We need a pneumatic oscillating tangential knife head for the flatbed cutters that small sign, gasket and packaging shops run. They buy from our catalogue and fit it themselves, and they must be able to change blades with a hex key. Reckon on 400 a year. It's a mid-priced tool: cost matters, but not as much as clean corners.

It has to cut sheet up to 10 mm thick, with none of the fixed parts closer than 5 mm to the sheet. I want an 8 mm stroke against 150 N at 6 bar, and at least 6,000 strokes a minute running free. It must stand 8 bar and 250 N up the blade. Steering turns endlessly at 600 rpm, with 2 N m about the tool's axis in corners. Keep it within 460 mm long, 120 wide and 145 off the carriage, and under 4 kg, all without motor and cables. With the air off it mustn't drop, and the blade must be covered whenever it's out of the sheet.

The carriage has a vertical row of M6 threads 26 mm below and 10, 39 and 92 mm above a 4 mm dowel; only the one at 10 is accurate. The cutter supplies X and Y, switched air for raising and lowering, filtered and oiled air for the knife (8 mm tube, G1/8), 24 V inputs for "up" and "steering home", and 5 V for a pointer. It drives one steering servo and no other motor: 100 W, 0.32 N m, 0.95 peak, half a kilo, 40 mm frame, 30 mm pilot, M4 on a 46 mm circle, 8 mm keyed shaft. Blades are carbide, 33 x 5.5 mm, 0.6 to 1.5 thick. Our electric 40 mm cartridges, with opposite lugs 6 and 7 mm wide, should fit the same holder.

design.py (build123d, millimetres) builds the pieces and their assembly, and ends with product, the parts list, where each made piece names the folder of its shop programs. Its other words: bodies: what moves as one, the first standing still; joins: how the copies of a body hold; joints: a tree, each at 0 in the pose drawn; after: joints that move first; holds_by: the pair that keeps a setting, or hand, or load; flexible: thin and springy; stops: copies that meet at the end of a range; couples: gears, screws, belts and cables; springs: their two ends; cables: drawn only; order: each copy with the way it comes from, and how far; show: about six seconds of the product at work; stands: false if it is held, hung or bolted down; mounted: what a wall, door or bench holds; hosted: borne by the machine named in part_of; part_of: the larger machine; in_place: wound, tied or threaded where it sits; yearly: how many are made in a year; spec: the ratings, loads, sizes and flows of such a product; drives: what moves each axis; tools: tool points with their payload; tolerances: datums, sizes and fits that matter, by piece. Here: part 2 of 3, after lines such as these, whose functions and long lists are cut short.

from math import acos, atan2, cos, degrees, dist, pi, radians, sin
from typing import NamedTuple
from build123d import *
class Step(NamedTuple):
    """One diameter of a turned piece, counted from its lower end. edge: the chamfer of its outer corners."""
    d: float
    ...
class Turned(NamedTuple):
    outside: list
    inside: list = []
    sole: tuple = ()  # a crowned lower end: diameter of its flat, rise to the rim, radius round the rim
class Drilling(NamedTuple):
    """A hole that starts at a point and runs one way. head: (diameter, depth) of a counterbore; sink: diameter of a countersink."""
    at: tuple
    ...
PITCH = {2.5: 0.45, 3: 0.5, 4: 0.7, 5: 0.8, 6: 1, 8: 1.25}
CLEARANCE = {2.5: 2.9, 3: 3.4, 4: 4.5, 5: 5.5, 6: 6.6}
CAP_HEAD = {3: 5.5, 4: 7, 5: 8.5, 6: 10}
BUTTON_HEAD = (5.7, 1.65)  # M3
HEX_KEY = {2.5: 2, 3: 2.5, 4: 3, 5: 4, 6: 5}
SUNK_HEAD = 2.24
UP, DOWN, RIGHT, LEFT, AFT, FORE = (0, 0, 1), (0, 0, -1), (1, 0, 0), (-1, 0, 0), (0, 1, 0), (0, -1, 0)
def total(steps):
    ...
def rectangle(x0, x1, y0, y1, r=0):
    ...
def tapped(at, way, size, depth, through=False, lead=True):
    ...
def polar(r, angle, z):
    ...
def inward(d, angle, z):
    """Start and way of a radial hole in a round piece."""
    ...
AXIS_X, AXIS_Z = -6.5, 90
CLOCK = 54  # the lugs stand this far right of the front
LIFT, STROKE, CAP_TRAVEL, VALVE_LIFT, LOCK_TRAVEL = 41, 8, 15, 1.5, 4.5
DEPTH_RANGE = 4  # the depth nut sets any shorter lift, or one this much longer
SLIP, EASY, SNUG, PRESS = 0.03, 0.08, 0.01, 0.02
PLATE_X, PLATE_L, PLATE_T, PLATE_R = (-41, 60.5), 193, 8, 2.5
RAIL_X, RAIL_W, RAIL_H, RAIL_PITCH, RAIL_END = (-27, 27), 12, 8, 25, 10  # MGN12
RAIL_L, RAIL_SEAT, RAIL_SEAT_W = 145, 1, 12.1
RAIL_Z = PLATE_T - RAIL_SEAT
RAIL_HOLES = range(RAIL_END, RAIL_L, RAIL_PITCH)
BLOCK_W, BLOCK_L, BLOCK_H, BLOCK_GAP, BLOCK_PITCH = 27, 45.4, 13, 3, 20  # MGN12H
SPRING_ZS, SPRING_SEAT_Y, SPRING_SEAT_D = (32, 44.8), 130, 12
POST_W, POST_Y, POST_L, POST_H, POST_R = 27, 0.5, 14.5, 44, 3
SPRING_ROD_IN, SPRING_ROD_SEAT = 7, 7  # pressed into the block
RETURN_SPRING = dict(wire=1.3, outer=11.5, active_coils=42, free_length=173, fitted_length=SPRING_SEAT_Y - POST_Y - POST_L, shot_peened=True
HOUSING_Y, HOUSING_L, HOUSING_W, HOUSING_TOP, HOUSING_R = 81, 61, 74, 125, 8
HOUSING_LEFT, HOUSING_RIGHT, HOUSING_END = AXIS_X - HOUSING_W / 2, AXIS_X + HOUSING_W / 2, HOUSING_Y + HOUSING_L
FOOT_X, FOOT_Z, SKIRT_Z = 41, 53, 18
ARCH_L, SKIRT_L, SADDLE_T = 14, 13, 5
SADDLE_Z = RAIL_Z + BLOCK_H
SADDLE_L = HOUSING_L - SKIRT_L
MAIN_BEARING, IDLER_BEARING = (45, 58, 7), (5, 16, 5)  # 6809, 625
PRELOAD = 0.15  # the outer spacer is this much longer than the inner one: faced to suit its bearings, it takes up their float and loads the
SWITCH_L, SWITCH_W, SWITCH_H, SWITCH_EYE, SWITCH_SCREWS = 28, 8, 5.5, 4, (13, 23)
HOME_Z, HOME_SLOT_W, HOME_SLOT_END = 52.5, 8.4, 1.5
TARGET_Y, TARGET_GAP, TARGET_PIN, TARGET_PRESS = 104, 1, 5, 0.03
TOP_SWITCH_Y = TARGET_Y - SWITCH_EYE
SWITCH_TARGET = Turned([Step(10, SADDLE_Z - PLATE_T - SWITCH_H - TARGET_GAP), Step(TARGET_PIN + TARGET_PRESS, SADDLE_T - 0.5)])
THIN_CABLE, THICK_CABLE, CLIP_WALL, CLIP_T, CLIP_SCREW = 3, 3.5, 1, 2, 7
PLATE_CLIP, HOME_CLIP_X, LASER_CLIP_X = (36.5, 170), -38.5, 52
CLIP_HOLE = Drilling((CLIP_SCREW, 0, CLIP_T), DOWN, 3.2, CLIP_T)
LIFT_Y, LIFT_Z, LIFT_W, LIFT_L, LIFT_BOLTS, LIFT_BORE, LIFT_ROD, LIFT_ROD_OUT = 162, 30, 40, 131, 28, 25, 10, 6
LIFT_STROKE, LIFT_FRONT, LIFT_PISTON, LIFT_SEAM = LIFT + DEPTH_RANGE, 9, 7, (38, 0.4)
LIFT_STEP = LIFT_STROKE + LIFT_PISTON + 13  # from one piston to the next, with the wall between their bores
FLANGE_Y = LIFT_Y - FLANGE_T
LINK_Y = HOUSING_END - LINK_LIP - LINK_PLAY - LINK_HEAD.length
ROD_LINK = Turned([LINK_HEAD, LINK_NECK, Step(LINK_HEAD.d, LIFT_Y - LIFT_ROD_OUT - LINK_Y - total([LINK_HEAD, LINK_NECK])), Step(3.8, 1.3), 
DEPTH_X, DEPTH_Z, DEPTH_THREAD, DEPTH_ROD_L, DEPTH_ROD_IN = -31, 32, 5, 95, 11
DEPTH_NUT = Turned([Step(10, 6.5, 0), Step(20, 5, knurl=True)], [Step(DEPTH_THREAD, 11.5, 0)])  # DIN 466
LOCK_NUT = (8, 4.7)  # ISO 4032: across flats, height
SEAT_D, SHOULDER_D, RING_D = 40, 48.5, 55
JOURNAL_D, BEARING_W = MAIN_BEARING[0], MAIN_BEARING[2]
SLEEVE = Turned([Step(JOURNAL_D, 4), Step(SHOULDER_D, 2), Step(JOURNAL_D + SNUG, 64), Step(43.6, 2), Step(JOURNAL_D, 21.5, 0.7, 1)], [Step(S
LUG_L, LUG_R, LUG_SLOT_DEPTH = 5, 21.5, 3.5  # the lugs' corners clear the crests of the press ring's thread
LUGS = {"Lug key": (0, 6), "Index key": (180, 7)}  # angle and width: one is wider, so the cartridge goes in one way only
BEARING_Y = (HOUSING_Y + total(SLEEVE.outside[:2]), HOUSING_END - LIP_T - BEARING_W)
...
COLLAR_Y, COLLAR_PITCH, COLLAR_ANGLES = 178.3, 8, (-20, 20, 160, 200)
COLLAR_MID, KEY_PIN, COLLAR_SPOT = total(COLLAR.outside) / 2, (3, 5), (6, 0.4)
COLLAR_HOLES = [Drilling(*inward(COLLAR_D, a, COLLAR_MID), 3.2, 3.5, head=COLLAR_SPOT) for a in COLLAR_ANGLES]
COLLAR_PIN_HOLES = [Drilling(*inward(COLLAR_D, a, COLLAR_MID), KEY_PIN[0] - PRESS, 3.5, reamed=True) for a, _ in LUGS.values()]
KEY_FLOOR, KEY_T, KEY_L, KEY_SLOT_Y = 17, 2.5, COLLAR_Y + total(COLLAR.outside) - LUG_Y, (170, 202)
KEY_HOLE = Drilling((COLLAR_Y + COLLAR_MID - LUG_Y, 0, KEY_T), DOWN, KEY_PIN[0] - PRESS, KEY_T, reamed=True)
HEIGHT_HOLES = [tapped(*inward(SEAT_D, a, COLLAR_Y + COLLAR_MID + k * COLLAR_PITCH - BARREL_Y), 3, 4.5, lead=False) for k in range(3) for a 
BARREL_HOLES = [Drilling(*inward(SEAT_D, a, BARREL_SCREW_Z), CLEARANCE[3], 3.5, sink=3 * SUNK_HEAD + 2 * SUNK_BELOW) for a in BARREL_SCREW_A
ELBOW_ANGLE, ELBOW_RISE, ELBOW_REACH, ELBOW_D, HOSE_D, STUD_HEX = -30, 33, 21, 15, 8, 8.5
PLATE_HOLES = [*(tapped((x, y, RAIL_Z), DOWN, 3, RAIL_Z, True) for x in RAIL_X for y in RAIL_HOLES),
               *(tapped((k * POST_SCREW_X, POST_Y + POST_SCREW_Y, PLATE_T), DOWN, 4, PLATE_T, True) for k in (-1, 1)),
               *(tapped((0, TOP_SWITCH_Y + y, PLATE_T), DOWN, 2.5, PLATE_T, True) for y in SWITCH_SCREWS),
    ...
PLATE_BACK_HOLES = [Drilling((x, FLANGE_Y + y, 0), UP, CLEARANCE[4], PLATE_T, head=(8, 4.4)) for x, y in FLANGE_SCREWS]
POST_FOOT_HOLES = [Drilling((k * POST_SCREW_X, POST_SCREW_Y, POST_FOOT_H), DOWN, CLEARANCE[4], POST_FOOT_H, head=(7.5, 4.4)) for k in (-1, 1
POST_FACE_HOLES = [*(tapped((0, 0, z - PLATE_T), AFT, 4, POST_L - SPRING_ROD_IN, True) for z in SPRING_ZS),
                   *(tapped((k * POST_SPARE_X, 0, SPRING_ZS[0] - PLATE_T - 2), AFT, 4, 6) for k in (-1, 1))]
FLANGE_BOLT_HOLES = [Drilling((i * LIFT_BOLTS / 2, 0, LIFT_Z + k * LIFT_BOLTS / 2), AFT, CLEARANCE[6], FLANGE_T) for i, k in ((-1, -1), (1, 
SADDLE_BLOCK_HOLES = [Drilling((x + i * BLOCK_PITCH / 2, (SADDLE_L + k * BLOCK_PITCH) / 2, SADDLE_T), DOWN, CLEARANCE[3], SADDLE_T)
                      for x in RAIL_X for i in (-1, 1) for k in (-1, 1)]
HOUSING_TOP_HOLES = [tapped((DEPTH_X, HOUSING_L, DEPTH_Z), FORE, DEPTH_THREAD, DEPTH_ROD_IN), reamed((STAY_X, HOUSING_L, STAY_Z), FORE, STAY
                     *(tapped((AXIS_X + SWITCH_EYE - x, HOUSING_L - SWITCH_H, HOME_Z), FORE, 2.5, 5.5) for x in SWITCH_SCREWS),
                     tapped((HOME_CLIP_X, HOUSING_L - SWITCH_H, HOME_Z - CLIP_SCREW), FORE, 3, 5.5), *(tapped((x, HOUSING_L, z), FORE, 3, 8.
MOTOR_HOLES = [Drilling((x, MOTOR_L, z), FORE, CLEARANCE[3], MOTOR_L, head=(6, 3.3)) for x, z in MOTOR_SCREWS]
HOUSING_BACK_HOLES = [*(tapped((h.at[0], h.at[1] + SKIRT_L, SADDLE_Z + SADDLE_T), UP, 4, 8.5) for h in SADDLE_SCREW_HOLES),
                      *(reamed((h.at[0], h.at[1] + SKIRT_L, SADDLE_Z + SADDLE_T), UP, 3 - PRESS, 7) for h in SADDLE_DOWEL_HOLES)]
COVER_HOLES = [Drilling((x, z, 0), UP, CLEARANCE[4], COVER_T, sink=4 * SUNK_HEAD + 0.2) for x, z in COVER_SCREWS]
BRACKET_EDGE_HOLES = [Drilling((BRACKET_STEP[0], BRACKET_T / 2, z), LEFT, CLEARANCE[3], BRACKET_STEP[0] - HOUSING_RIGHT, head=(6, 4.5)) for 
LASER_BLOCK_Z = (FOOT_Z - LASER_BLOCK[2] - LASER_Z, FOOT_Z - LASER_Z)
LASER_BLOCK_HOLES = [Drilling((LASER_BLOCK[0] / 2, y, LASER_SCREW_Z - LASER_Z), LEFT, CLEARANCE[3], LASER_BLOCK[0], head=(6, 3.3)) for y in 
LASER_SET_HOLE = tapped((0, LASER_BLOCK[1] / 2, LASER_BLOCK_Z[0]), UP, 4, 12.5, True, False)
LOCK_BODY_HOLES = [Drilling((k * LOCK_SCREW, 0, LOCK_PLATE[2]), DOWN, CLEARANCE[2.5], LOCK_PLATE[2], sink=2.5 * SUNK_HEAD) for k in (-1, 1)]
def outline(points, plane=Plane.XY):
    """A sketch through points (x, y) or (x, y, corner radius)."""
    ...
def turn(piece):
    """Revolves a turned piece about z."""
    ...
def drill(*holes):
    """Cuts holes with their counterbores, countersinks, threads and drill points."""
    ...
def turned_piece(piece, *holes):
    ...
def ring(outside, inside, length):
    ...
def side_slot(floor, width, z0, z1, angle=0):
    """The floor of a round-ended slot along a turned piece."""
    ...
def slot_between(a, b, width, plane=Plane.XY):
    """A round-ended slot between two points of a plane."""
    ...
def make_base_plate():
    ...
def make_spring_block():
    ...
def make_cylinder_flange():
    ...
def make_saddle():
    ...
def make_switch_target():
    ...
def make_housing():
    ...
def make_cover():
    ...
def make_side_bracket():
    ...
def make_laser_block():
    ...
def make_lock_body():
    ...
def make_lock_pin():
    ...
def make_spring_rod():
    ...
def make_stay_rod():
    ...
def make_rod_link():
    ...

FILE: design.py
def make_motor_bracket():
    with BuildPart() as bracket:
        extrude(outline(MOTOR_OUTLINE, Plane.XZ), MOTOR_L, dir=AFT)
        with BuildSketch(Plane.XZ):
            add(outline(MOTOR_OUTLINE))
            for leg in MOTOR_LEGS:
                add(outline(rectangle(MOTOR_LEFT, MOTOR_LEG_X, *leg)), mode=Mode.SUBTRACT)
        extrude(amount=MOTOR_L - MOTOR_T, dir=AFT, mode=Mode.SUBTRACT)
        with BuildSketch(Plane.XZ.offset(-MOTOR_L)):
            for centre, width in MOTOR_SLOTS:
                with Locations(centre):
                    SlotCenterToCenter(MOTOR_SLOT, width, rotation=MOTOR_ANGLE)
        extrude(amount=MOTOR_T, dir=FORE, mode=Mode.SUBTRACT)
        drill(*MOTOR_HOLES)
    return bracket.part


def tooth_gaps(d, count, z):
    with BuildSketch(Plane.XY.offset(z)) as sketch:
        with PolarLocations(d / 2 - GROOVE_IN, count):
            Circle(GROOVE_D / 2)
        with PolarLocations(d / 2 + MOUTH_OUT, count):
            Circle(MOUTH_D / 2)
    return sketch.sketch


def make_sleeve():
    with BuildPart() as sleeve:
        turn(SLEEVE)
        for angle, width in LUGS.values():
            extrude(slot_between((0, 0), polar(JOURNAL_D, angle, 0), width, Plane.XY.offset(total(SLEEVE.outside))), -LUG_SLOT_DEPTH, mode=Mode.SUBTRACT)
        extrude(side_slot(KEYWAY_FLOOR, KEYWAY_W, *KEYWAY_Z), JOURNAL_D / 2, mode=Mode.SUBTRACT)
    return sleeve.part


def make_spacer():
    return turned_piece(SPACER, *SPACER_HOLES)


def make_outer_spacer():
    return turned_piece(OUTER_SPACER, OUTER_SPACER_HOLE)


def make_pulley():
    with BuildPart() as pulley:
        turn(PULLEY)
        extrude(tooth_gaps(PULLEY_D, PULLEY_TEETH, PULLEY_HUB), PULLEY_W, mode=Mode.SUBTRACT)
        drill(*PULLEY_SET_HOLES, *PULLEY_FLAG_HOLES)
    return pulley.part


def make_home_flag():
    with BuildPart() as flag:
        extrude(outline(FLAG_OUTLINE), FLAG_T)
        drill(*FLAG_HOLES)
    return flag.part


def make_ring_nut():
    return turned_piece(RING_NUT, *RING_NUT_HOLES)


def make_lock_ring():
    return turned_piece(LOCK_RING, *LOCK_RING_HOLES)


def make_press_ring():
    return turned_piece(PRESS_RING, *PRESS_RING_HOLES)


def make_glide_foot():
    return turned_piece(GLIDE_FOOT)


def make_presser_cap():
    with BuildPart() as cap:
        turn(PRESSER_CAP)
        extrude(side_slot(STOP_SLOT_FLOOR, STOP_SLOT_W, *STOP_SLOT_Z, 180), CAP_D / 2, mode=Mode.SUBTRACT)
        drill(RIVET_HOLE, CAP_VENT)
    return cap.part


def make_guide_rivet():
    return turned_piece(GUIDE_RIVET)


def make_nose():
    with BuildPart() as nose:
        turn(NOSE)
        extrude(side_slot(NOSE_SLOT_FLOOR, NOSE_SLOT_W, *NOSE_SLOT_Z), NOSE_D / 2, mode=Mode.SUBTRACT)
        extrude(side_slot(NOSE_WAY_FLOOR, NOSE_SLOT_W, *NOSE_WAY_Z), NOSE_D / 2, mode=Mode.SUBTRACT)
        drill(*NOSE_END_HOLES, *NOSE_SIDE_HOLES, STOP_HOLE, *NOSE_DUCTS, NOSE_PIN_HOLE, *PLUG_HOLES, PILOT_VENT)
    return nose.part


def make_shaft_bush():
    return turned_piece(SHAFT_BUSH, *BUSH_HOLES)


GUIDE_OUTLINE = rectangle(-GUIDE_SLOT[0] / 2, GUIDE_SLOT[0] / 2, -GUIDE_SLOT[1] / 2, GUIDE_SLOT[1] / 2, GUIDE_SLOT[2])


def make_knife_guide():
    with BuildPart() as guide:
        turn(KNIFE_GUIDE)
        extrude(outline(GUIDE_OUTLINE), total(KNIFE_GUIDE.outside), mode=Mode.SUBTRACT)
        extrude(side_slot(KEY_WAY_FLOOR, KEY_WAY_W, *KEY_WAY_Z), GUIDE_D / 2, mode=Mode.SUBTRACT)
        drill(*GUIDE_END_HOLES)
    return guide.part


def make_knife_shaft():
    head = KNIFE_SHAFT.outside[0]
    with BuildPart() as shaft:
        turn(KNIFE_SHAFT)
        fillet(shaft.edges().filter_by(GeomType.CIRCLE).filter_by_position(Axis.Z, head.length, head.length).sort_by(SortBy.RADIUS)[0], NECK_R)
        with BuildSketch():
            Rectangle(head.d + 2, head.d + 2)
            Rectangle(head.d + 2, HEAD_FLATS, mode=Mode.SUBTRACT)
        extrude(amount=head.length, mode=Mode.SUBTRACT)
        with Locations((0, 0, total(KNIFE_SHAFT.outside) - CENTRE_D / 4)):
            Cone(0, CENTRE_D / 2, CENTRE_D / 2, mode=Mode.SUBTRACT)
        drill(BLADE_SCREW_HOLE)
    return shaft.part


def make_blade_clip():
    with BuildPart() as clip:
        turn(BLADE_CLIP)
        extrude(outline(rectangle(-BLADE_T / 2, BLADE_W, -CLIP_CHANNEL / 2, CLIP_CHANNEL / 2)), BLADE_SEAT, mode=Mode.SUBTRACT)
    return clip.part


def make_piston():
    return turned_piece(PISTON, *PISTON_HOLES)


def make_cylinder():
    return turned_piece(CYLINDER, *CYLINDER_HOLES, *CYLINDER_PORTS)


def make_cylinder_head():
    with BuildPart() as head:
        turn(CYLINDER_HEAD)
        for angle, width, depth in HEAD_GROOVES:
            extrude(slot_between((0, 0), polar(DUCT_R - 0.5, angle, 0), width, Plane.XY.offset(HEAD_T)), -depth, mode=Mode.SUBTRACT)
        drill(*HEAD_HOLES)
    return head.part


def make_shuttle():
    return turned_piece(SHUTTLE, SHUTTLE_HOLE)


def make_distributor():
    return turned_piece(DISTRIBUTOR, *CROSS_DUCTS, *DISTRIBUTOR_HOLES, *EXHAUST_DUCTS)

def make_valve_tube():
    return turned_piece(VALVE_TUBE, *VALVE_TUBE_HOLES)


def make_inlet_tube():
    return turned_piece(INLET_TUBE)


def make_lower_barrel():
    with BuildPart() as barrel:
        turn(LOWER_BARREL)
        for angle, width in LUGS.values():
            extrude(side_slot(KEY_FLOOR, width, *(y - BARREL_Y for y in KEY_SLOT_Y), angle), SEAT_D / 2, mode=Mode.SUBTRACT)
        drill(*BARREL_HOLES, *HEIGHT_HOLES)
    return barrel.part


def make_upper_barrel():
    return turned_piece(UPPER_BARREL)


def make_top_cap():
    return turned_piece(TOP_CAP, *VENT_RISERS, *VENTS)


def make_height_collar():
    return turned_piece(COLLAR, *COLLAR_HOLES, *COLLAR_PIN_HOLES)


def key_outline(name):
    return rectangle(0, KEY_L, SLIP - LUGS[name][1] / 2, LUGS[name][1] / 2 - SLIP)


def lug(name):
    with BuildPart() as key:
        extrude(outline(key_outline(name)), LUG_R - KEY_FLOOR)
        extrude(outline(rectangle(LUG_L, KEY_L, -LUG_L, LUG_L), Plane.XY.offset(KEY_T)), LUG_R - KEY_FLOOR, mode=Mode.SUBTRACT)
        drill(KEY_HOLE)
    return key.part


def make_lug_key():
    return lug("Lug key")


def make_index_key():
    return lug("Index key")


def coil(spring):
    return ring(spring["outer"], spring["outer"] - 2 * spring["wire"], spring["fitted_length"])


def make_return_spring():
    return coil(RETURN_SPRING)


def make_cap_spring():
    return coil(CAP_SPRING)


def make_lock_spring():
    return coil(LOCK_SPRING)


# Bought parts


def make_screw(kind, d, length):
    """A cap, button, sunk or set screw with its hexagon socket."""
    r, tip = d / 2, 0.12 * d
    head, key = {"cap": ([(CAP_HEAD.get(d, 0) / 2, 0), (CAP_HEAD.get(d, 0) / 2, d, 0.1 * d)], HEX_KEY[d]),
                 "button": ([(BUTTON_HEAD[0] / 2, 0), (BUTTON_HEAD[0] / 2, 0.4), (0.75 * d, BUTTON_HEAD[1] - 0.4, 1), (0.45 * d, BUTTON_HEAD[1])], HEX_KEY[d] - 0.5),
                 "sunk": ([(SUNK_HEAD * r, 0)], HEX_KEY[d] - 0.5), "set": ([], d / 2)}[kind]
    top = head[-1][1] if head else 0
    with BuildPart() as screw:
        revolve(outline([(0, -length), (r - tip, -length), (r, tip - length), (r, (1 - SUNK_HEAD) * r * (kind == "sunk")), *head, (0, top)], Plane.XZ), Axis.Z)
        with BuildSketch(Plane.XY.offset(top)):
            RegularPolygon(key / 2, 6, major_radius=False)
        extrude(amount=-0.4 * d, mode=Mode.SUBTRACT)
    return screw.part


def make_dowel(d, length):
    return turned_piece(Turned([Step(d, length, d / 10)]))


def make_depth_rod():
    with BuildPart() as rod:
        with BuildSketch():
            Circle(DEPTH_THREAD / 2)
        extrude(amount=-DEPTH_ROD_L)
        chamfer(rod.edges().filter_by(GeomType.CIRCLE), 0.6)
    return rod.part


def make_lock_nut():
    with BuildPart() as nut:
        with BuildSketch():
            RegularPolygon(LOCK_NUT[0] / 2, 6, major_radius=False)
            Circle(DEPTH_THREAD / 2, mode=Mode.SUBTRACT)
        extrude(amount=LOCK_NUT[1])
    return nut.part


def make_drive_pulley():
    flange, teeth, *_, hub = DRIVE_PULLEY.outside
    with BuildPart() as pulley:
        turn(DRIVE_PULLEY)
        extrude(tooth_gaps(teeth.d, PINION_TEETH, flange.length), PULLEY_W, mode=Mode.SUBTRACT)
        extrude(outline(rectangle(0, INPUT_KEYWAY[1], -INPUT_KEYWAY[0] / 2, INPUT_KEYWAY[0] / 2)), total(DRIVE_PULLEY.outside), mode=Mode.SUBTRACT)
        drill(tapped(*inward(hub.d, 90, total(DRIVE_PULLEY.outside) - hub.length / 2), 3, 4.5, True, False))  # for its set screw
    return pulley.part


def make_inner_ring(bore, outside, width):
    return turned_piece(Turned([Step(bore + 0.32 * (outside - bore), width, 0)], [Step(bore, width, 0.3 if width > 4 else 0.1)]))


def make_outer_ring(bore, outside, width):
    land = outside - 0.32 * (outside - bore)
    return turned_piece(Turned([Step(outside, width)], [Step(land, 0.3, 0), Step(bore + 0.32 * (outside - bore) + 0.1, width - 0.6, 0), Step(land, 0.3, 0)]))


def make_o_ring(bore, cord=CORD):
    with BuildPart() as seal:
        Torus((bore + cord) / 2, cord / 2)
    return seal.part


def clip_radius(cable):
    return cable / 2 + CLIP_WALL


def make_cable_clip(cable):
    with BuildPart() as clip:
        with BuildSketch(Plane.XZ):
            Rectangle(CLIP_SCREW + 3.5, CLIP_T, align=Align.MIN)
            with Locations((0, clip_radius(cable))):
                Circle(clip_radius(cable))
                Circle(cable / 2, mode=Mode.SUBTRACT)
        extrude(amount=3, both=True)
        drill(CLIP_HOLE)
    return clip.part


def rail_section(play=0):
    half = [(RAIL_W / 2 + play, 0), (RAIL_W / 2 + play, 4.6 - play), (RAIL_W / 2 - 0.9 + play, 5.5), (RAIL_W / 2 + play, 6.4 + play),
            (RAIL_W / 2 + play, RAIL_H - 0.3 + play), (RAIL_W / 2 - 0.3 + play, RAIL_H + play)]
    return outline(half + [(-x, z) for x, z in half[::-1]], Plane.XZ)


RAIL_SEATS = [Drilling((0, y, RAIL_H), DOWN, 3.5, RAIL_H, head=(6, 4.5)) for y in RAIL_HOLES]
BLOCK_HOLES = [Drilling((i * BLOCK_PITCH / 2, (BLOCK_L + k * BLOCK_PITCH) / 2, BLOCK_H), DOWN, 2.5, 4.5, 3, 3.5, flat=True) for i in (-1, 1) for k in (-1, 1)]


def make_rail():
    with BuildPart() as rail:
        extrude(rail_section(), RAIL_L, dir=AFT)
        drill(*RAIL_SEATS)
    return rail.part


def make_ball_block():
    with BuildPart() as block:
        extrude(outline(rectangle(-BLOCK_W / 2, BLOCK_W / 2, BLOCK_GAP, BLOCK_H, 0.5), Plane.XZ), BLOCK_L, dir=AFT)
        extrude(rail_section(0.02), BLOCK_L, dir=AFT, mode=Mode.SUBTRACT)
        drill(*BLOCK_HOLES)
    return block.part


LIFT_BOLT_HOLES = [tapped((i * LIFT_BOLTS / 2, k * LIFT_BOLTS / 2, 0), UP, 6, 15) for i in (-1, 1) for k in (-1, 1)]
LIFT_ROD_HOLE = Drilling((0, 0, -LIFT_ROD_OUT), UP, 5, 10, 5, 10)


def make_lift_cylinder():
    with BuildPart() as body:
        with BuildSketch():
            RectangleRounded(LIFT_W, LIFT_W, 1)
        extrude(amount=LIFT_L)
        with BuildSketch(Plane.XY.offset(LIFT_SEAM[0])):
            Rectangle(LIFT_W, LIFT_W)
            RectangleRounded(LIFT_W - 2 * LIFT_SEAM[1], LIFT_W - 2 * LIFT_SEAM[1], 1, mode=Mode.SUBTRACT)
        extrude(amount=LIFT_SEAM[1], mode=Mode.SUBTRACT)
        drill(Drilling((0, 0, 0), UP, LIFT_ROD + 0.06, LIFT_FRONT + LIFT_STEP, flat=True),
              *(Drilling((0, 0, LIFT_FRONT + k * LIFT_STEP), UP, LIFT_BORE, LIFT_STROKE + LIFT_PISTON, flat=True) for k in (0, 1)), *LIFT_BOLT_HOLES)
        drill(Drilling((LIFT_W / 2, 0, LIFT_FRONT + LIFT_STEP + 1.5), LEFT, 2, 8.5))  # the space before the rear piston breathes here
        drill(*(Drilling((LIFT_W / 2, 0, z), LEFT, 2, 8.5, head=(5, 5)) for z in (LIFT_FRONT + 1.5, LIFT_L - 6.5)))  # M5 ports, under the cartridge
    return body.part


def make_lift_rod():
    with BuildPart() as rod:
        ends = [LIFT_FRONT + LIFT_STROKE + k * LIFT_STEP for k in (0, 1)]
        pistons = [(r, end + up) for end in ends
                   for r, up in ((LIFT_ROD / 2, 0), (LIFT_BORE / 2 - SLIP, 0), (LIFT_BORE / 2 - SLIP, LIFT_PISTON), (LIFT_ROD / 2, LIFT_PISTON))]
        revolve(outline([(0, -LIFT_ROD_OUT), (LIFT_ROD / 2, -LIFT_ROD_OUT), *pistons[:-1], (0, pistons[-1][1])], Plane.XZ), Axis.Z)
        drill(LIFT_ROD_HOLE)
    return rod.part


SWITCH_HOLES = [Drilling((x, 0, SWITCH_H), DOWN, CLEARANCE[2.5], SWITCH_H, sink=2.5 * SUNK_HEAD) for x in SWITCH_SCREWS]


def make_switch():
    with BuildPart() as switch:
        extrude(outline(rectangle(0, SWITCH_L, -SWITCH_W / 2, SWITCH_W / 2, 0.5)), SWITCH_H)
        drill(*SWITCH_HOLES)
    return switch.part


def belt_wraps():
    """Centre (x, z), pitch radius, and the angles at which the belt runs on and off: big pulley, idler (on its back), small pulley."""
    wheels = [((AXIS_X, AXIS_Z), PULLEY_R), ((IDLER_X, IDLER_Z), -IDLER_BEARING[1] / 2 - BELT_BACK), ((INPUT_X, INPUT_Z), PINION_R)]
    spans = [atan2(b[1] - a[1], b[0] - a[0]) + acos((r - s) / dist(a, b)) for (a, r), (b, s) in zip(wheels, wheels[1:] + wheels[:1])]
    return [(c, r, on, on - (on - off) % (2 * pi if r > 0 else -2 * pi)) for (c, r), on, off in zip(wheels, spans[-1:] + spans, spans)]


def belt_line(offset):
    """The belt's pitch line, moved toward its back by offset."""
    arcs = [[(c[0] + (r + offset) * cos(a), c[1] + (r + offset) * sin(a)) for a in (on, (on + off) / 2, off)] for c, r, on, off in belt_wraps()]
    with BuildLine() as line:
        for arc, following in zip(arcs, arcs[1:] + arcs[:1]):
            ThreePointArc(*arc)
            Line(arc[-1], following[0])
    return line.edges()


def belt_teeth():
    """Centres of the teeth, from the first groove of the big pulley on."""
    wraps, centres = belt_wraps(), []
    ahead = (wraps[0][2] - radians(90 - CLOCK)) % (2 * pi / PULLEY_TEETH) * PULLEY_R
    for (c, r, on, off), (c2, r2, *_) in zip(wraps, wraps[1:] + wraps[:1]):
        arc, reach = (on - off) * r, r - BELT_LAND - GROOVE_IN
        whole = arc + (dist(c, c2) ** 2 - (r - r2) ** 2) ** 0.5
        while ahead < whole:
            a, on_span = on - min(ahead, arc) / r, max(ahead - arc, 0)
            centres.append((c[0] + reach * cos(a) + on_span * sin(a), c[1] + reach * sin(a) - on_span * cos(a)))
            ahead += BELT_PITCH
        ahead -= whole
    return centres[:BELT_TEETH]


def make_belt():
    with BuildPart() as belt:
        with BuildSketch(Plane.XZ):
            make_face(belt_line(BELT_BACK))
            make_face(belt_line(-BELT_LAND), mode=Mode.SUBTRACT)
            with Locations(*belt_teeth()):
                Circle(BELT_TOOTH / 2)
        extrude(amount=-BELT_W)
    return belt.part


def make_blade():
    with BuildPart() as blade:
        extrude(outline([(-BLADE_W / 2, 0), (-BLADE_W / 2 + 2, 3), (BLADE_W / 2, BLADE_L - BLADE_SEAT), (BLADE_W / 2, BLADE_L), (-BLADE_W / 2, BLADE_L)], Plane.YZ), BLADE_T / 2, both=True)
        edges = blade.edges().filter_by(lambda e: abs(e.center().X) > 0.01 and abs((e % 0).Y * (e % 0).Z) > 0.01)
        for edge in edges:
            along, side = edge % 0, edge.center().X / abs(edge.center().X)
            bevel = Plane((0, edge.center().Y, edge.center().Z), x_dir=RIGHT, z_dir=along if along.Z > 0 else -along)
            extrude(outline([(side * 0.01, 0), (side * 0.01, 0.5), (side * BLADE_T, 0.5), (side * BLADE_T, -2.4)], bevel), edge.length / 2 + 0.4, both=True, mode=Mode.SUBTRACT)
    return blade.part


def make_swivel_stud():
    with BuildPart() as stud:
        revolve(outline([(3, -8), (4.865, -8), (4.865, 0), (5, 0), (5, 17), (5.5, 17), (5.5, 19), (3, 19)], Plane.XZ), Axis.Z)
        with BuildSketch():
            RegularPolygon(6.5, 6, major_radius=False)
            Circle(7.2, mode=Mode.INTERSECT)
            Circle(3, mode=Mode.SUBTRACT)
        extrude(amount=STUD_HEX)
    return stud.part


def make_elbow():
    branch = Plane((0, 0, ELBOW_RISE), z_dir=RIGHT)
    with BuildPart() as elbow:
        revolve(outline([(0, 9), (ELBOW_D / 2, 9, 0.5), (ELBOW_D / 2, 21), (6.3, 23), (6.3, ELBOW_RISE + 6.3, 6), (0, ELBOW_RISE + 6.3)], Plane.XZ), Axis.Z)
        revolve(outline([(0, ELBOW_RISE), (0, ELBOW_RISE + 5.8), (8.5, ELBOW_RISE + 5.8), (10.5, ELBOW_RISE + ELBOW_D / 2), (ELBOW_REACH, ELBOW_RISE + ELBOW_D / 2, 0.5), (ELBOW_REACH, ELBOW_RISE)], Plane.XZ), Axis(branch.origin, RIGHT))
        with BuildSketch(Plane.XZ):
            with Locations((7.8, ELBOW_RISE - 7.2)):
                Circle(3.3)
                Circle(1.6, mode=Mode.SUBTRACT)
        extrude(amount=7, both=True)
        drill(Drilling((0, 0, 9), UP, 10.06, 8, flat=True), Drilling((0, 0, 17), UP, 6, ELBOW_RISE - 14, head=(11.1, 2.1), flat=True),
              Drilling((ELBOW_REACH, 0, ELBOW_RISE), LEFT, 5.5, ELBOW_REACH, HOSE_D, 17, head=(10.5, 5), flat=True))
    return elbow.part


def make_release_collar():
    return turned_piece(Turned([Step(10.5, 6, 0), Step(14.5, 2, 0.6)], [Step(HOSE_D + 0.2, 8, 0.6)]))


# Places
def on_axis(y, x=AXIS_X, z=AXIS_Z, angle=CLOCK):
    """A piece's z along the tool axis, or parallel to it; its x at angle from the front."""
    return Location(Plane((x, y, z), x_dir=(sin(radians(angle)), 0, cos(radians(angle))), z_dir=AFT))


def seat(hole, deep=None):
    """Where a screw's head lies in a hole."""
    return Location(Plane(Vector(hole.at) + Vector(hole.way) * (hole.head[1] if deep is None else deep), z_dir=-Vector(hole.way)))


def outward(angle):
    return [round(sin(radians(CLOCK + angle)), 5), 0, round(cos(radians(CLOCK + angle)), 5)]


def on_lock(x):
    return Location(Plane((x, LOCK_Y, AXIS_Z), x_dir=AFT, z_dir=RIGHT))


PINION_TOOTH = min(belt_teeth(), key=lambda p: dist(p, (INPUT_X + PINION_R, INPUT_Z - PINION_R / 2)))
INPUT_ANGLE = degrees(atan2(PINION_TOOTH[0] - INPUT_X, PINION_TOOTH[1] - INPUT_Z))
LOCK_COLLAR_X = HOUSING_RIGHT + LOCK_ROOM[1] - LOCK_PIN.outside[1].length
DEPTH_NUT_Y = LIFT_Y + LIFT
DEPTH_IN, DEPTH_OUT = (360 * mm / PITCH[DEPTH_THREAD] for mm in (-LIFT, DEPTH_RANGE))
LASER_CLIP_Z = SKIRT_Z - clip_radius(THICK_CABLE)

LEFT_COIL, RIGHT_COIL = (-76, 279, 32), (35, 298, 30)


def lay(body, *points):
    """Points of a cable, each headed from the one before to the one after."""
    return [[body, list(p), list((Vector(points[min(k + 1, len(points) - 1)]) - Vector(points[max(k - 1, 0)])).normalized())] for k, p in enumerate(points)]


def coiled(coil_at, first, last):
    """Turns of a thin cable from one angle to another: outside on the floor, then inside, then on top."""
    x, y, r = coil_at
    turns = [abs(a - first) / 360 for a in range(first, last, 45 if last > first else -45)]
    angles = range(first, last, 45 if last > first else -45)
    return [tuple(Vector(x, y, 0) + Vector(polar(r + 1.7 * cos(pi * min(t, 2.5) * 0.8), a, THIN_CABLE / 2 + 2.9 * max(0, min(t - 1.2, 1))))) for a, t in zip(angles, turns)]


def cores(x, y, way):
    return [{"d": 0.9, "finish": colour, "through": lay("frame", (x, y, 1.5), (x + way * 9, y + 1.5 * k + 1, 1), (x + way * 22, y - 2 * k - 2, 0.6))}
            for k, colour in ((-1, "brown plastic"), (0, "blue plastic"), (1, "black plastic"))]


def tie(x, y, angle, r, colour):
    loop = [tuple(Vector(x, y, r * 0.8 + 0.5) + Vector(polar(r * cos(radians(a)), angle, r * 0.8 * sin(radians(a))))) for a in range(0, 420, 60)]
    return {"d": 1, "finish": colour, "through": lay("frame", *loop)}


def copies(name, count, first=1):
    return [f"{name}-{k}" for k in range(first, first + count)]


def put(*names, way, travel):
    return {"put": [n if n[0] == "@" or n[-1].isdigit() else n + "-1" for n in names], "from": list(way), "travel": travel}


def first(*names):
    return {"put": [n + "-1" for n in names]}


def stretched(*names):
    return {"put": list(names), "in_place": "opened"}


def threads(piece=None, holes=()):
    """The threads of a piece, in its own coordinates."""
    sides = ((True, piece.outside), (False, piece.inside)) if piece else ()
    found = [{"male": male, "d": s.d, "pitch": s.pitch, "from": [0, 0, total(steps[:k])], "to": [0, 0, total(steps[:k + 1])]} for male, steps in sides for k, s in enumerate(steps) if s.pitch]
    return found + [{"male": False, "d": h.thread, "pitch": PITCH[h.thread], "from": list(h.at), "to": list(Vector(h.at) + Vector(h.way) * h.thread_depth)} for h in holes if h.thread]


ALUMINIUM, STAINLESS, ALLOY_STEEL, STEEL, BLACK = "aluminium 6061-T6", "stainless steel 303", "alloy steel 42CrMo4", "steel C45", "black anodised"
HARD_STAINLESS, BRONZE = "stainless steel 420", "phosphor bronze"
MADE = {
    "Base plate": (ALUMINIUM, "aluminium"), "Spring block": (ALUMINIUM, "aluminium"), "Spring rod": (STAINLESS, "stainless steel"),
    "Cylinder flange": (ALUMINIUM, "aluminium"), "Saddle": (ALUMINIUM, "aluminium"), "Housing": (ALUMINIUM, "aluminium"), "Cover": (ALUMINIUM, "aluminium"),
    "Side bracket": (ALUMINIUM, "aluminium"), "Laser block": (ALUMINIUM, "aluminium"), "Lock body": (ALUMINIUM, BLACK), "Lock pin": (ALLOY_STEEL, "nickel"),
    "Stay rod": (HARD_STAINLESS, "stainless steel"), "Rod link": (STAINLESS, "stainless steel", ROD_LINK),
    "Motor bracket": (ALUMINIUM, "aluminium"), "Switch target": (STEEL, "blackened steel"),
    "Sleeve": (STAINLESS, "stainless steel", SLEEVE), "Spacer": (ALUMINIUM, "aluminium"), "Outer spacer": (ALUMINIUM, "aluminium"),
    "Pulley": (ALUMINIUM, "aluminium"), "Home flag": ("steel DC01", "zinc steel"),
    "Ring nut": (ALUMINIUM, "aluminium", RING_NUT), "Lock ring": (ALUMINIUM, "aluminium", LOCK_RING), "Press ring": (ALUMINIUM, "aluminium", PRESS_RING),
    "Glide foot": ("acetal (POM)", "black plastic", GLIDE_FOOT), "Presser cap": (ALUMINIUM, BLACK, PRESSER_CAP), "Nose": (ALUMINIUM, BLACK, NOSE),
    "Guide rivet": (STEEL, "blackened steel"), "Shaft bush": (BRONZE, "bronze"),
    "Knife guide": (BRONZE, "bronze"), "Knife shaft": (HARD_STAINLESS, "stainless steel", KNIFE_SHAFT), "Blade clip": (ALLOY_STEEL, "blackened steel"),
    "Piston": ("aluminium 7075-T6", "dark grey anodised", PISTON), "Cylinder": (HARD_STAINLESS, "stainless steel"), "Cylinder head": (ALUMINIUM, "aluminium"),
    "Shuttle": ("acetal (POM)", "white plastic"), "Distributor": (ALUMINIUM, "aluminium"), "Valve tube": (ALUMINIUM, "aluminium", VALVE_TUBE),
    "Inlet tube": (ALUMINIUM, "aluminium"), "Lower barrel": (ALUMINIUM, BLACK, LOWER_BARREL), "Upper barrel": (ALUMINIUM, BLACK, UPPER_BARREL),
    "Top cap": (ALUMINIUM, "aluminium", TOP_CAP), "Height collar": (ALLOY_STEEL, "blackened steel"), **{name: (ALLOY_STEEL, "blackened steel") for name in LUGS},
    "Return spring": ("spring steel", "steel"), "Cap spring": ("stainless steel 304", "stainless steel"), "Lock spring": ("stainless steel 304", "stainless steel"),
}
TAPPED = {"Base plate": PLATE_HOLES, "Spring block": POST_FACE_HOLES, "Housing": HOUSING_TOP_HOLES, "Nose": [*PLUG_HOLES, STOP_HOLE]}

if __name__ == "__main__":
    post, flange = Pos(0, POST_Y, PLATE_T), Pos(0, FLANGE_Y, 0)
    lift = on_axis(LIFT_Y, 0, LIFT_Z, 0)
    rails = [Pos(x, 0, RAIL_Z) for x in RAIL_X]
    housing, saddle, cover = Pos(0, HOUSING_Y, 0), Pos(0, HOUSING_Y + SKIRT_L, SADDLE_Z), on_axis(HOUSING_Y, angle=90)
    bracket, laser = Pos(0, HOUSING_END - BRACKET_T, 0), Pos(LASER_X, HOUSING_Y, LASER_Z)
    top_switch = Pos(0, TOP_SWITCH_Y, PLATE_T) * Rot(0, 0, 90)
    home_switch = on_axis(HOUSING_END - SWITCH_H, AXIS_X + SWITCH_EYE, HOME_Z, -90)
    flag = on_axis(PULLEY_Y + PULLEY_HUB - FLAG_T, angle=CLOCK + FLAG_ANGLE)
    elbow = on_axis(TOP_Y, angle=ELBOW_ANGLE)
    motor_bracket = Pos(0, HOUSING_END, 0)
    clip_places = [Pos(*PLATE_CLIP, PLATE_T), on_axis(HOUSING_END - SWITCH_H, HOME_CLIP_X, HOME_Z, 180), Pos(LASER_CLIP_X, HOUSING_END - BRACKET_T / 2, SKIRT_Z) * Rot(0, 180, 0)]
    idler_places = [on_axis(HOUSING_END + IDLER_WASHERS + k * IDLER_BEARING[2], IDLER_X, IDLER_Z) for k in range(3)]
    washer_places = [*(on_axis(HOUSING_END + k, IDLER_X, IDLER_Z) for k in range(IDLER_WASHERS)), idler_places[2]]
    key_places = [on_axis(LUG_Y, angle=CLOCK + a) * Location(Plane((KEY_FLOOR, 0, 0), x_dir=UP, z_dir=RIGHT)) for a, _ in LUGS.values()]
    stack_pin_ys = (NOSE_END - STACK_PIN[1] + 4, HEAD_Y + (HEAD_T - STACK_PIN[1]) / 2)
    cap, set_screw, sunk, button = ((lambda d, length, kind=kind: make_screw(kind, d, length)) for kind in ("cap", "set", "sunk", "button"))
    rail, block, switch, bumper, cable_clip = make_rail(), make_ball_block(), make_switch(), ring(*BUMPER), make_cable_clip(THIN_CABLE)
    m3x6, m3x8, m3x20, m3x30, m4x12, m6x20 = cap(3, 6), cap(3, 8), cap(3, 20), cap(3, 30), cap(4, 12), cap(6, 20)
    sunk_short, sunk_small, sunk_long, sunk_m3, sunk_m4, button_m3 = sunk(2.5, 6), sunk(2.5, 8), sunk(2.5, 10), sunk(3, 8), sunk(4, 12), button(3, 6)
    plug, set_m3x8, set_m4x4, set_m4x8 = set_screw(3, PLUG_L), set_screw(3, 8), set_screw(4, 4), set_screw(4, 8)
    main_inner, idler_inner = (make_inner_ring(*b) for b in (MAIN_BEARING, IDLER_BEARING))
    main_outer, idler_outer = (make_outer_ring(*b) for b in (MAIN_BEARING, IDLER_BEARING))
    washer, saddle_dowel, key_pin, stack_pin = ring(10, 5.3, 1), make_dowel(3, 10), make_dowel(*KEY_PIN), make_dowel(*STACK_PIN)
    tube_seal, barrel_seal = make_o_ring(9.5), make_o_ring(32.5)
    spring_rod, return_spring = make_spring_rod(), make_return_spring()

    assembly = Compound(children=[
        Pos() * make_base_plate(),  # Base plate-1
        *[place * rail for place in rails],  # Rail
        *[place * seat(h) * m3x8 for place in rails for h in RAIL_SEATS],  # Rail screw
        post * make_spring_block(),  # Spring block-1
        *[post * seat(h) * m4x12 for h in POST_FOOT_HOLES],  # Spring block screw
        *[on_axis(POST_Y + POST_L - SPRING_ROD_IN, 0, z) * spring_rod for z in SPRING_ZS],  # Spring rod
        *[on_axis(POST_Y + POST_L, 0, z) * return_spring for z in SPRING_ZS],  # Return spring
        top_switch * switch,  # Top switch-1
        home_switch * switch,  # Home switch-1
        *[place * seat(h) * sunk_long for place in (top_switch, home_switch) for h in SWITCH_HOLES],  # Switch screw
        *[place * cable_clip for place in clip_places[:2]],  # Cable clip
        clip_places[2] * make_cable_clip(THICK_CABLE),  # Laser clip-1
        *[place * seat(CLIP_HOLE) * m3x6 for place in clip_places],  # Clip screw
        flange * make_cylinder_flange(),  # Cylinder flange-1
        *[seat(h) * m4x12 for h in PLATE_BACK_HOLES],  # Flange screw
        lift * make_lift_cylinder(),  # Lift cylinder-1
        lift * make_lift_rod(),  # Lift rod-1
        *[flange * seat(h) * m6x20 for h in FLANGE_BOLT_HOLES],  # Cylinder bolt
        on_axis(LINK_Y, 0, LIFT_Z, 0) * make_rod_link(),  # Rod link-1
        on_axis(HOUSING_END - DEPTH_ROD_IN + DEPTH_ROD_L, DEPTH_X, DEPTH_Z) * make_depth_rod(),  # Depth rod-1
        on_axis(DEPTH_NUT_Y, DEPTH_X, DEPTH_Z) * turned_piece(DEPTH_NUT),  # Depth nut-1
        on_axis(DEPTH_NUT_Y + total(DEPTH_NUT.outside), DEPTH_X, DEPTH_Z) * make_lock_nut(),  # Lock nut-1
        *[place * Pos(0, HOUSING_Y + SKIRT_L + (SADDLE_L - BLOCK_L) / 2, 0) * block for place in rails],  # Ball block
        saddle * make_saddle(),  # Saddle-1
        Pos(0, TARGET_Y, SADDLE_Z - SWITCH_TARGET.outside[0].length) * make_switch_target(),  # Switch target-1
        *[saddle * seat(h) * m3x8 for h in SADDLE_BLOCK_HOLES],  # Block screw
        *[housing * seat(h, -SADDLE_T) * m4x12 for h in HOUSING_BACK_HOLES[:4]],  # Saddle screw
        *[housing * seat(h, 6) * saddle_dowel for h in HOUSING_BACK_HOLES[4:]],  # Saddle dowel
        housing * make_housing(),  # Housing-1
        cover * make_cover(),  # Cover-1
        *[cover * seat(h, 0.1) * sunk_m4 for h in COVER_HOLES],  # Cover screw
        bracket * make_side_bracket(),  # Side bracket-1
        *[bracket * seat(h) * m3x20 for h in BRACKET_EDGE_HOLES],  # Bracket screw

        *[place * washer for place in washer_places],  # Idler washer
        *[place * idler_inner for place in idler_places[:2]],  # Idler inner ring
        *[place * idler_outer for place in idler_places[:2]],  # Idler outer ring
        idler_places[2] * Pos(0, 0, 1) * cap(5, 20),  # Idler screw-1
        laser * make_laser_block(),  # Laser block-1
        *[laser * seat(h) * m3x20 for h in LASER_BLOCK_HOLES],  # Laser block screw
        laser * seat(LASER_SET_HOLE, -LASER_BLOCK_Z[0] - (LASER_D - SLIP) / 2 - 8) * set_m4x8,  # Laser set screw-1
        on_axis(HOUSING_Y, LASER_X, LASER_Z) * turned_piece(Turned([Step(LASER_D - SLIP, LASER_L, 1)])),  # Laser-1
        on_axis(HOUSING_Y - 2.5, LASER_X, LASER_Z) * ring(9, 5, 2.5),  # Laser lens barrel-1
        on_axis(HOUSING_Y - 8, LASER_X, LASER_Z) * turned_piece(Turned([Step(LASER_D, 5.5)], [Step(5, 5.5)])),  # Laser focus ring-1
        on_lock(HOUSING_RIGHT) * make_lock_body(),  # Lock body-1
        *[on_lock(HOUSING_RIGHT) * seat(h) * sunk_small for h in LOCK_BODY_HOLES],  # Lock screw
        on_lock(LOCK_COLLAR_X - LOCK_PIN.outside[0].length) * make_lock_pin(),  # Lock pin-1
        on_lock(HOUSING_RIGHT - LOCK_POCKET[1]) * make_lock_spring(),  # Lock spring-1
        on_axis(HOUSING_END - STAY_IN, STAY_X, STAY_Z) * make_stay_rod(),  # Stay rod-1
        motor_bracket * make_motor_bracket(),  # Motor bracket-1
        *[motor_bracket * seat(h) * m3x30 for h in MOTOR_HOLES],  # Motor bracket screw
        on_axis(INPUT_Y, INPUT_X, INPUT_Z, INPUT_ANGLE) * make_drive_pulley(),  # Drive pulley-1
        Pos(0, BELT_Y, 0) * make_belt(),  # Belt-1
        on_axis(HOUSING_Y) * make_sleeve(),  # Sleeve-1
        *[on_axis(y) * main_inner for y in BEARING_Y],  # Main inner ring
        *[on_axis(y) * main_outer for y in (BEARING_Y[0] - PRELOAD, BEARING_Y[1])],  # Main outer ring
        on_axis(SPACER_Y) * make_spacer(),  # Spacer-1
        on_axis(SPACER_Y - PRELOAD, angle=90) * make_outer_spacer(),  # Outer spacer-1
        on_axis(SPACER_Y) * seat(SPACER_HOLES[1], (SPACER_D - JOURNAL_D) / 2 - 4) * set_m4x4,  # Spacer set screw-1
        on_axis(PULLEY_Y) * make_pulley(),  # Pulley-1
        *[on_axis(PULLEY_Y) * seat(h, PULLEY_D / 2 - r - 8) * set_m3x8 for h, r in zip(PULLEY_SET_HOLES, (KEYWAY_FLOOR, JOURNAL_D / 2))],  # Pulley set screw
        flag * make_home_flag(),  # Home flag-1
        *[on_axis(PULLEY_Y) * seat(h, -FLAG_T) * sunk_short for h in PULLEY_FLAG_HOLES],  # Flag screw
        on_axis(RING_NUT_Y) * make_ring_nut(),  # Ring nut-1
        on_axis(LOCK_RING_Y) * make_lock_ring(),  # Lock ring-1
        on_axis(PRESS_RING_Y) * make_press_ring(),  # Press ring-1
        on_axis(SOLE_Y) * make_glide_foot(),  # Glide foot-1
        on_axis(CAP_Y) * make_presser_cap(),  # Presser cap-1
        on_axis(CAP_Y) * seat(RIVET_HOLE, RIVET_HOLE.head[1] + GUIDE_RIVET.outside[0].length) * make_guide_rivet(),  # Guide rivet-1
        on_axis(CAP_END) * make_cap_spring(),  # Cap spring-1
        on_axis(NOSE_Y) * make_nose(),  # Nose-1
        on_axis(NOSE_Y) * seat(STOP_HOLE) * m3x6,  # Stop screw-1
        on_axis(NOSE_Y) * seat(PLUG_HOLES[0], PLUG_SUNK) * plug,  # Oil screw-1
        on_axis(NOSE_Y) * seat(PLUG_HOLES[1], PLUG_SUNK) * plug,  # Duct plug-1
        on_axis(BUSH_Y) * make_shaft_bush(),  # Shaft bush-1
        *[on_axis(NOSE_END + z) * bumper for z in BUMPER_Z],  # Bumper
        on_axis(GUIDE_Y) * make_knife_guide(),  # Knife guide-1
        *[on_axis(GUIDE_Y) * seat(h) * m3x20 for h in GUIDE_END_HOLES],  # Knife guide screw
        on_axis(KNIFE_Y) * make_knife_shaft(),  # Knife shaft-1
        on_axis(KNIFE_Y) * make_blade_clip(),  # Blade clip-1
        on_axis(KNIFE_Y + BLADE_SEAT - BLADE_L) * make_blade(),  # Blade-1
        on_axis(KNIFE_Y) * seat(BLADE_SCREW_HOLE, (KNIFE_SHAFT.outside[0].d - BLADE_T) / 2 - 8) * set_m4x8,  # Blade screw-1
        on_axis(PISTON_Y) * make_piston(),  # Piston-1
        on_axis(PISTON_Y + PISTON.outside[0].length + 0.05) * ring(*PISTON_RING),  # Piston ring-1
        on_axis(PISTON_Y + PISTON.outside[0].length + PISTON.outside[1].length / 2) * make_o_ring(15),  # Ring expander-1
        on_axis(NOSE_END) * make_cylinder(),  # Cylinder-1
        on_axis(HEAD_Y) * make_cylinder_head(),  # Cylinder head-1
        *[on_axis(y) * Pos(polar(PIN_R, PIN_ANGLE, 0)) * stack_pin for y in stack_pin_ys],  # Stack dowel
        on_axis(DISTRIBUTOR_Y) * make_shuttle(),  # Shuttle-1
        on_axis(DISTRIBUTOR_Y) * make_distributor(),  # Distributor-1
        on_axis(VALVE_TUBE_Y) * make_valve_tube(),  # Valve tube-1
        on_axis(INLET_Y) * make_inlet_tube(),  # Inlet tube-1
        *[on_axis(INLET_Y + total(INLET_TUBE.outside[:k]) + 1) * tube_seal for k in (1, 5)],  # Tube seal
        on_axis(BARREL_Y) * make_lower_barrel(),  # Lower barrel-1
        *[on_axis(BARREL_Y) * seat(h, SUNK_BELOW) * sunk_m3 for h in BARREL_HOLES],  # Barrel screw
        key_places[0] * make_lug_key(),  # Lug key-1
        key_places[1] * make_index_key(),  # Index key-1
        on_axis(COLLAR_Y) * make_height_collar(),  # Height collar-1
        *[on_axis(COLLAR_Y) * seat(h) * button_m3 for h in COLLAR_HOLES],  # Collar screw
        *[on_axis(COLLAR_Y) * seat(h, 5.1) * key_pin for h in COLLAR_PIN_HOLES],  # Key pin
        on_axis(UPPER_Y) * make_upper_barrel(),  # Upper barrel-1
        on_axis(GRIP_Y) * ring(GRIP_D, UPPER_D, GRIP_L),  # Grip sleeve-1
        on_axis(TOP_CAP_Y) * make_top_cap(),  # Top cap-1
        *[on_axis(y + 1) * barrel_seal for y in (UPPER_Y, TOP_CAP_Y + total(TOP_CAP.outside[:3]))],  # Barrel seal
        on_axis(TOP_CAP_Y) * ring(*SILENCER),  # Silencer-1
        on_axis(TOP_Y) * make_swivel_stud(),  # Swivel stud-1
        elbow * make_elbow(),  # Air elbow-1
        elbow * Location(Plane((ELBOW_REACH - 5, 0, ELBOW_RISE), z_dir=RIGHT)) * make_release_collar(),  # Release collar-1
    ])

FITTING, LIFTER, POINTER = "rotary push-in elbow, 8 mm tube, G1/8, ball bearing, 10 bar", "tandem compact air cylinder 25 x 45, front piston fed through the rod, two ports, M6 threads in the rod's end face", "red laser module 12 mm, 650 nm, 5 V 0.2 W"
SWITCH = {"bought": "inductive proximity switch 28 x 8 x 5.5, shielded for flush mounting, range 2, 24 V 15 mA, NPN, three wires", "finish": "dark grey plastic", "material": "PBT-GF30", "grams": 3}
AXIS = [AXIS_X, HOUSING_Y, AXIS_Z]
SHOW_STROKES = [{"move": {"stroke": STROKE * (k % 2 == 0), "valve": VALVE_LIFT * (k % 2 == 0), "input": 90 * (k + 1), "swivel": -90 * (k + 1) * PINION_TEETH / PULLEY_TEETH},
                 "seconds": 0.2, "steady": True} for k in range(16)]

product = {
    "name": "Pneumatic oscillating tangential knife head",
    "yearly": 400,
    "part_of": "flatbed cutter",
    "stands": False,
    "mounted": ["Base plate-1"],
    "pieces": {
        **{name: {"folder": name.lower().replace(" ", "_"), "material": material, "finish": finish, "threads": threads(*turned or [None], TAPPED.get(name, ()))}
           for name, (material, finish, *turned) in MADE.items()},
        "Rail": {"bought": "linear guide rail MGN12 x 145", "finish": "steel", "material": "stainless steel 420", "grams": 94},
        "Ball block": {"bought": "linear guide ball block MGN12H", "finish": "steel", "material": "stainless steel 420", "grams": 54, "threads": threads(holes=BLOCK_HOLES)},
        "Lift cylinder": {"bought": LIFTER, "finish": "grey paint", "material": ALUMINIUM, "grams": 360, "threads": threads(holes=LIFT_BOLT_HOLES)},
        "Lift rod": {"bought": LIFTER, "finish": "chrome", "material": STEEL, "grams": 100, "threads": threads(holes=[LIFT_ROD_HOLE])},
        "Top switch": SWITCH,
        "Home switch": SWITCH,
        "Laser": {"bought": POINTER, "finish": "black paint", "material": ALUMINIUM, "grams": 9},
        "Laser lens barrel": {"bought": POINTER, "finish": "brass", "material": "brass C360", "grams": 0.9},
        "Laser focus ring": {"bought": POINTER, "finish": "black paint", "material": ALUMINIUM, "grams": 1},
        "Main inner ring": {"bought": "sealed ball bearing 6809-2RS, 45 x 58 x 7", "finish": "steel", "material": "bearing steel 100Cr6", "grams": 15},
        "Main outer ring": {"bought": "sealed ball bearing 6809-2RS, 45 x 58 x 7", "finish": "steel", "material": "bearing steel 100Cr6", "grams": 25},
        "Idler inner ring": {"bought": "BEARING 625"},
        "Idler outer ring": {"bought": "BEARING 625"},
        "Belt": {"bought": "timing belt HTD 288-3M-9", "finish": "black rubber", "material": "rubber CR", "grams": 6},
        "Drive pulley": {"bought": "flanged timing pulley HTD 18-3M-9, bore 8, keyway 3, with set screw", "finish": "steel", "material": STEEL, "grams": 17},
        "Cable clip": {"bought": "nylon P-clip for a cable of 3", "finish": "black plastic", "material": "PA6", "grams": 0.2},
        "Laser clip": {"bought": "nylon P-clip for a cable of 3.5", "finish": "black plastic", "material": "PA6", "grams": 0.2},
        "Bumper": {"bought": "polyurethane bumper washer 20 x 9 x 2", "finish": "#d9a441 plastic", "material": "TPU", "grams": 0.6},
        "Piston ring": {"bought": "filled PTFE piston ring 20 x 17.6 x 2.4, split", "finish": "brown plastic", "material": "PTFE", "grams": 0.4, "flexible": True},
        "Blade": {"bought": "carbide oscillating knife blade 33 x 5.5 x 0.63", "finish": "steel", "grams": 0.8},
        "Grip sleeve": {"bought": "adhesive-lined heat-shrink sleeve, matt, 75 long", "finish": "#38393a rubber", "material": "TPE", "grams": 5},
        "Silencer": {"bought": "porous sintered bronze silencer ring 33.9 x 20 x 5", "finish": "bronze", "material": "sintered bronze", "grams": 15},
        "Swivel stud": {"bought": FITTING, "finish": "nickel", "material": "brass C360", "grams": 12,
                        "threads": [{"male": True, "d": TOP_CAP.inside[-1].d, "pitch": TOP_CAP.inside[-1].pitch, "from": [0, 0, 0], "to": [0, 0, -8]}]},
        "Air elbow": {"bought": FITTING, "finish": "white plastic", "material": "PBT-GF30", "grams": 8},
        "Release collar": {"bought": FITTING, "finish": "#1478d8 plastic", "material": "acetal (POM)", "grams": 1},
        **{name: {"bought": standard, "finish": "stainless steel"} for standard, names in {
            "ISO4762 M3x6": ["Clip screw"], "ISO4762 M3x8": ["Rail screw", "Block screw"], "ISO4762 M3x30": ["Motor bracket screw"],
            "ISO4762 M3x20": ["Bracket screw", "Laser block screw", "Knife guide screw"], "ISO4762 M4x12": ["Spring block screw", "Flange screw", "Saddle screw"],
            "ISO4762 M6x20": ["Cylinder bolt"], "ISO4762 M5x20": ["Idler screw"], "ISO10642 M3x8": ["Barrel screw"], "ISO10642 M4x12": ["Cover screw"],
            "ISO10642 M2.5x6": ["Flag screw"], "ISO10642 M2.5x10": ["Switch screw"], "ISO4026 M3x3": ["Duct plug"], "ISO4026 M3x8": ["Pulley set screw"],
            "ISO4026 M4x4": ["Spacer set screw"], "ISO4026 M4x8": ["Laser set screw"], "ROD M5x95": ["Depth rod"], "DIN466 M5": ["Depth nut"], "ISO4032 M5": ["Lock nut"],
            "ISO2338 2x10": ["Stack dowel"], "ISO2338 3x10": ["Saddle dowel"], "ISO7089 M5": ["Idler washer"]}.items() for name in names},
        # The screws that the user takes out lock themselves
        **{name: {"bought": f"{kind} M{d} x {length} with nylon locking patch", "finish": "stainless steel", "material": "stainless steel 304", "grams": grams,
                  "threads": [{"male": True, "d": d, "pitch": PITCH[d], "from": [0, 0, 0], "to": [0, 0, -length]}]}
           for name, kind, d, length, grams in (("Blade screw", "socket set screw", 4, 8, 0.7), ("Oil screw", "socket set screw", 3, PLUG_L, 0.15), ("Stop screw", "socket cap screw", 3, 6, 0.8))},
        "Key pin": {"bought": "hardened dowel pin 3 x 5", "finish": "steel", "material": "bearing steel 100Cr6", "grams": 0.3},
        "Tube seal": {"bought": "ORING 9.5x1.5", "material": "rubber NBR"},
        "Barrel seal": {"bought": "ORING 32.5x1.5", "material": "rubber NBR"},
        "Ring expander": {"bought": "ORING 15x1.5", "material": "rubber NBR"},
        "Lock screw": {"bought": "ISO10642 M2.5x8", "finish": "blackened steel"},
        "Collar screw": {"bought": "ISO7380 M3x6", "finish": "blackened steel"},
    },
    # Target and rivet are held by their press fits alone, which stay tight at both ends of these bands
    "tolerances": {
        **{name: {"features": [{"at": [pin.outside[-1].d / 2, 0, total(pin.outside) - pin.outside[-1].length / 2], "size": "h7"}]}
           for name, pin in (("Switch target", SWITCH_TARGET), ("Guide rivet", GUIDE_RIVET))},
        "Presser cap": {"features": [{"at": [(CAP_D - RIVET_HOLE.head[1]) / 2, 0, RIVET_Y - CAP_Y + RIVET_HOLE.head[0] / 2], "size": "H8"}]},
        # The bearings' journal, the barrel's spigot and the piston's two lands
        **{name: {"features": [{"at": [piece.outside[k].d / 2, 0, total(piece.outside[:k]) + piece.outside[k].length / 2], "size": size} for k in steps]}
           for name, piece, steps, size in (("Sleeve", SLEEVE, [2], "h6"), ("Nose", NOSE, [2], "h6"), ("Piston", PISTON, [0, 2], "h7"))},
    },
    "bodies": {
        "frame": ["Base plate-1"],
        "slide": [*(n + "-1" for n in ("Housing", "Saddle", "Switch target", "Cover", "Side bracket", "Laser block", "Laser", "Laser lens barrel", "Laser focus ring", "Laser set screw",
                                       "Laser clip", "Lock body", "Lock spring", "Stay rod", "Rod link", "Lift rod", "Depth rod", "Home switch", "Idler screw", "Outer spacer", "Belt", "Motor bracket")),
                  *(c for n in ("Ball block", "Saddle dowel", "Bracket screw", "Idler inner ring", "Laser block screw", "Lock screw", "Motor bracket screw", "Main outer ring") for c in copies(n, 2)),
                  *(c for n in ("Saddle screw", "Cover screw", "Idler washer") for c in copies(n, 4)),
                  *copies("Block screw", 8), *copies("Switch screw", 2, 3), *copies("Clip screw", 2, 2), "Cable clip-2"],
        "depth nut": ["Depth nut-1"],
        "lock nut": ["Lock nut-1"],
        "input": ["Drive pulley-1"],
        **{f"idler {k}": [f"Idler outer ring-{k}"] for k in (1, 2)},
        "lock": ["Lock pin-1"],
        "spindle": [*(n + "-1" for n in ("Sleeve", "Spacer", "Spacer set screw", "Pulley", "Home flag", "Ring nut", "Lock ring", "Press ring", "Nose", "Oil screw", "Duct plug", "Stop screw", "Shaft bush",
                                         "Knife guide", "Cylinder", "Cylinder head", "Distributor", "Valve tube", "Inlet tube", "Lower barrel", "Height collar", "Upper barrel",
                                         "Grip sleeve", "Top cap", "Silencer", "Swivel stud", "Cap spring", *LUGS)),
                    *(c for n in ("Main inner ring", "Pulley set screw", "Flag screw", "Bumper", "Knife guide screw", "Tube seal", "Barrel seal", "Stack dowel", "Key pin") for c in copies(n, 2)),
                    *copies("Barrel screw", 3), *copies("Collar screw", 4)],
        "knife": ["Knife shaft-1", "Blade clip-1", "Blade-1", "Blade screw-1", "Piston-1", "Piston ring-1", "Ring expander-1"],
        "shuttle": ["Shuttle-1"],
        "presser": ["Presser cap-1", "Glide foot-1", "Guide rivet-1"],
        "elbow": ["Air elbow-1", "Release collar-1"],
    },
    "joins": [
        *([f"Saddle dowel-{k}", "Housing-1", "press"] for k in (1, 2)),
        *([f"Main inner ring-{k}", "Sleeve-1", "press"] for k in (1, 2)),
        ["Switch target-1", "Saddle-1", "press"], ["Stay rod-1", "Housing-1", "press"], *([rod, "Spring block-1", "press"] for rod in copies("Spring rod", 2)),
        *([f"Key pin-{k}", other, "press"] for k, key in enumerate(LUGS, 1) for other in ("Height collar-1", key + "-1")),
        ["Stack dowel-1", "Nose-1", "press"], ["Stack dowel-2", "Cylinder head-1", "press"], ["Shaft bush-1", "Nose-1", "press"], ["Silencer-1", "Top cap-1", "press"],
        *([bumper, "Cylinder-1", "press"] for bumper in copies("Bumper", 2)), ["Guide rivet-1", "Presser cap-1", "press"],
        ["Grip sleeve-1", "Upper barrel-1", "glue"], ["Blade clip-1", "Knife shaft-1", "glue"],
        ["Release collar-1", "Air elbow-1", "press"],
        # Thread locker, on the threads that the piston shakes
        ["Piston-1", "Knife shaft-1", "glue"], ["Valve tube-1", "Nose-1", "glue"], ["Ring nut-1", "Sleeve-1", "glue"], ["Rod link-1", "Lift rod-1", "glue"],
        *([screw, "Nose-1", "glue"] for screw in (*copies("Knife guide screw", 2), *copies("Barrel screw", 3), "Duct plug-1")),
        *([screw, "Housing-1", "glue"] for screw in (*copies("Cover screw", 4), *copies("Motor bracket screw", 2), "Depth rod-1")),
        *([screw, "Lower barrel-1", "glue"] for screw in copies("Collar screw", 4)),
    ],
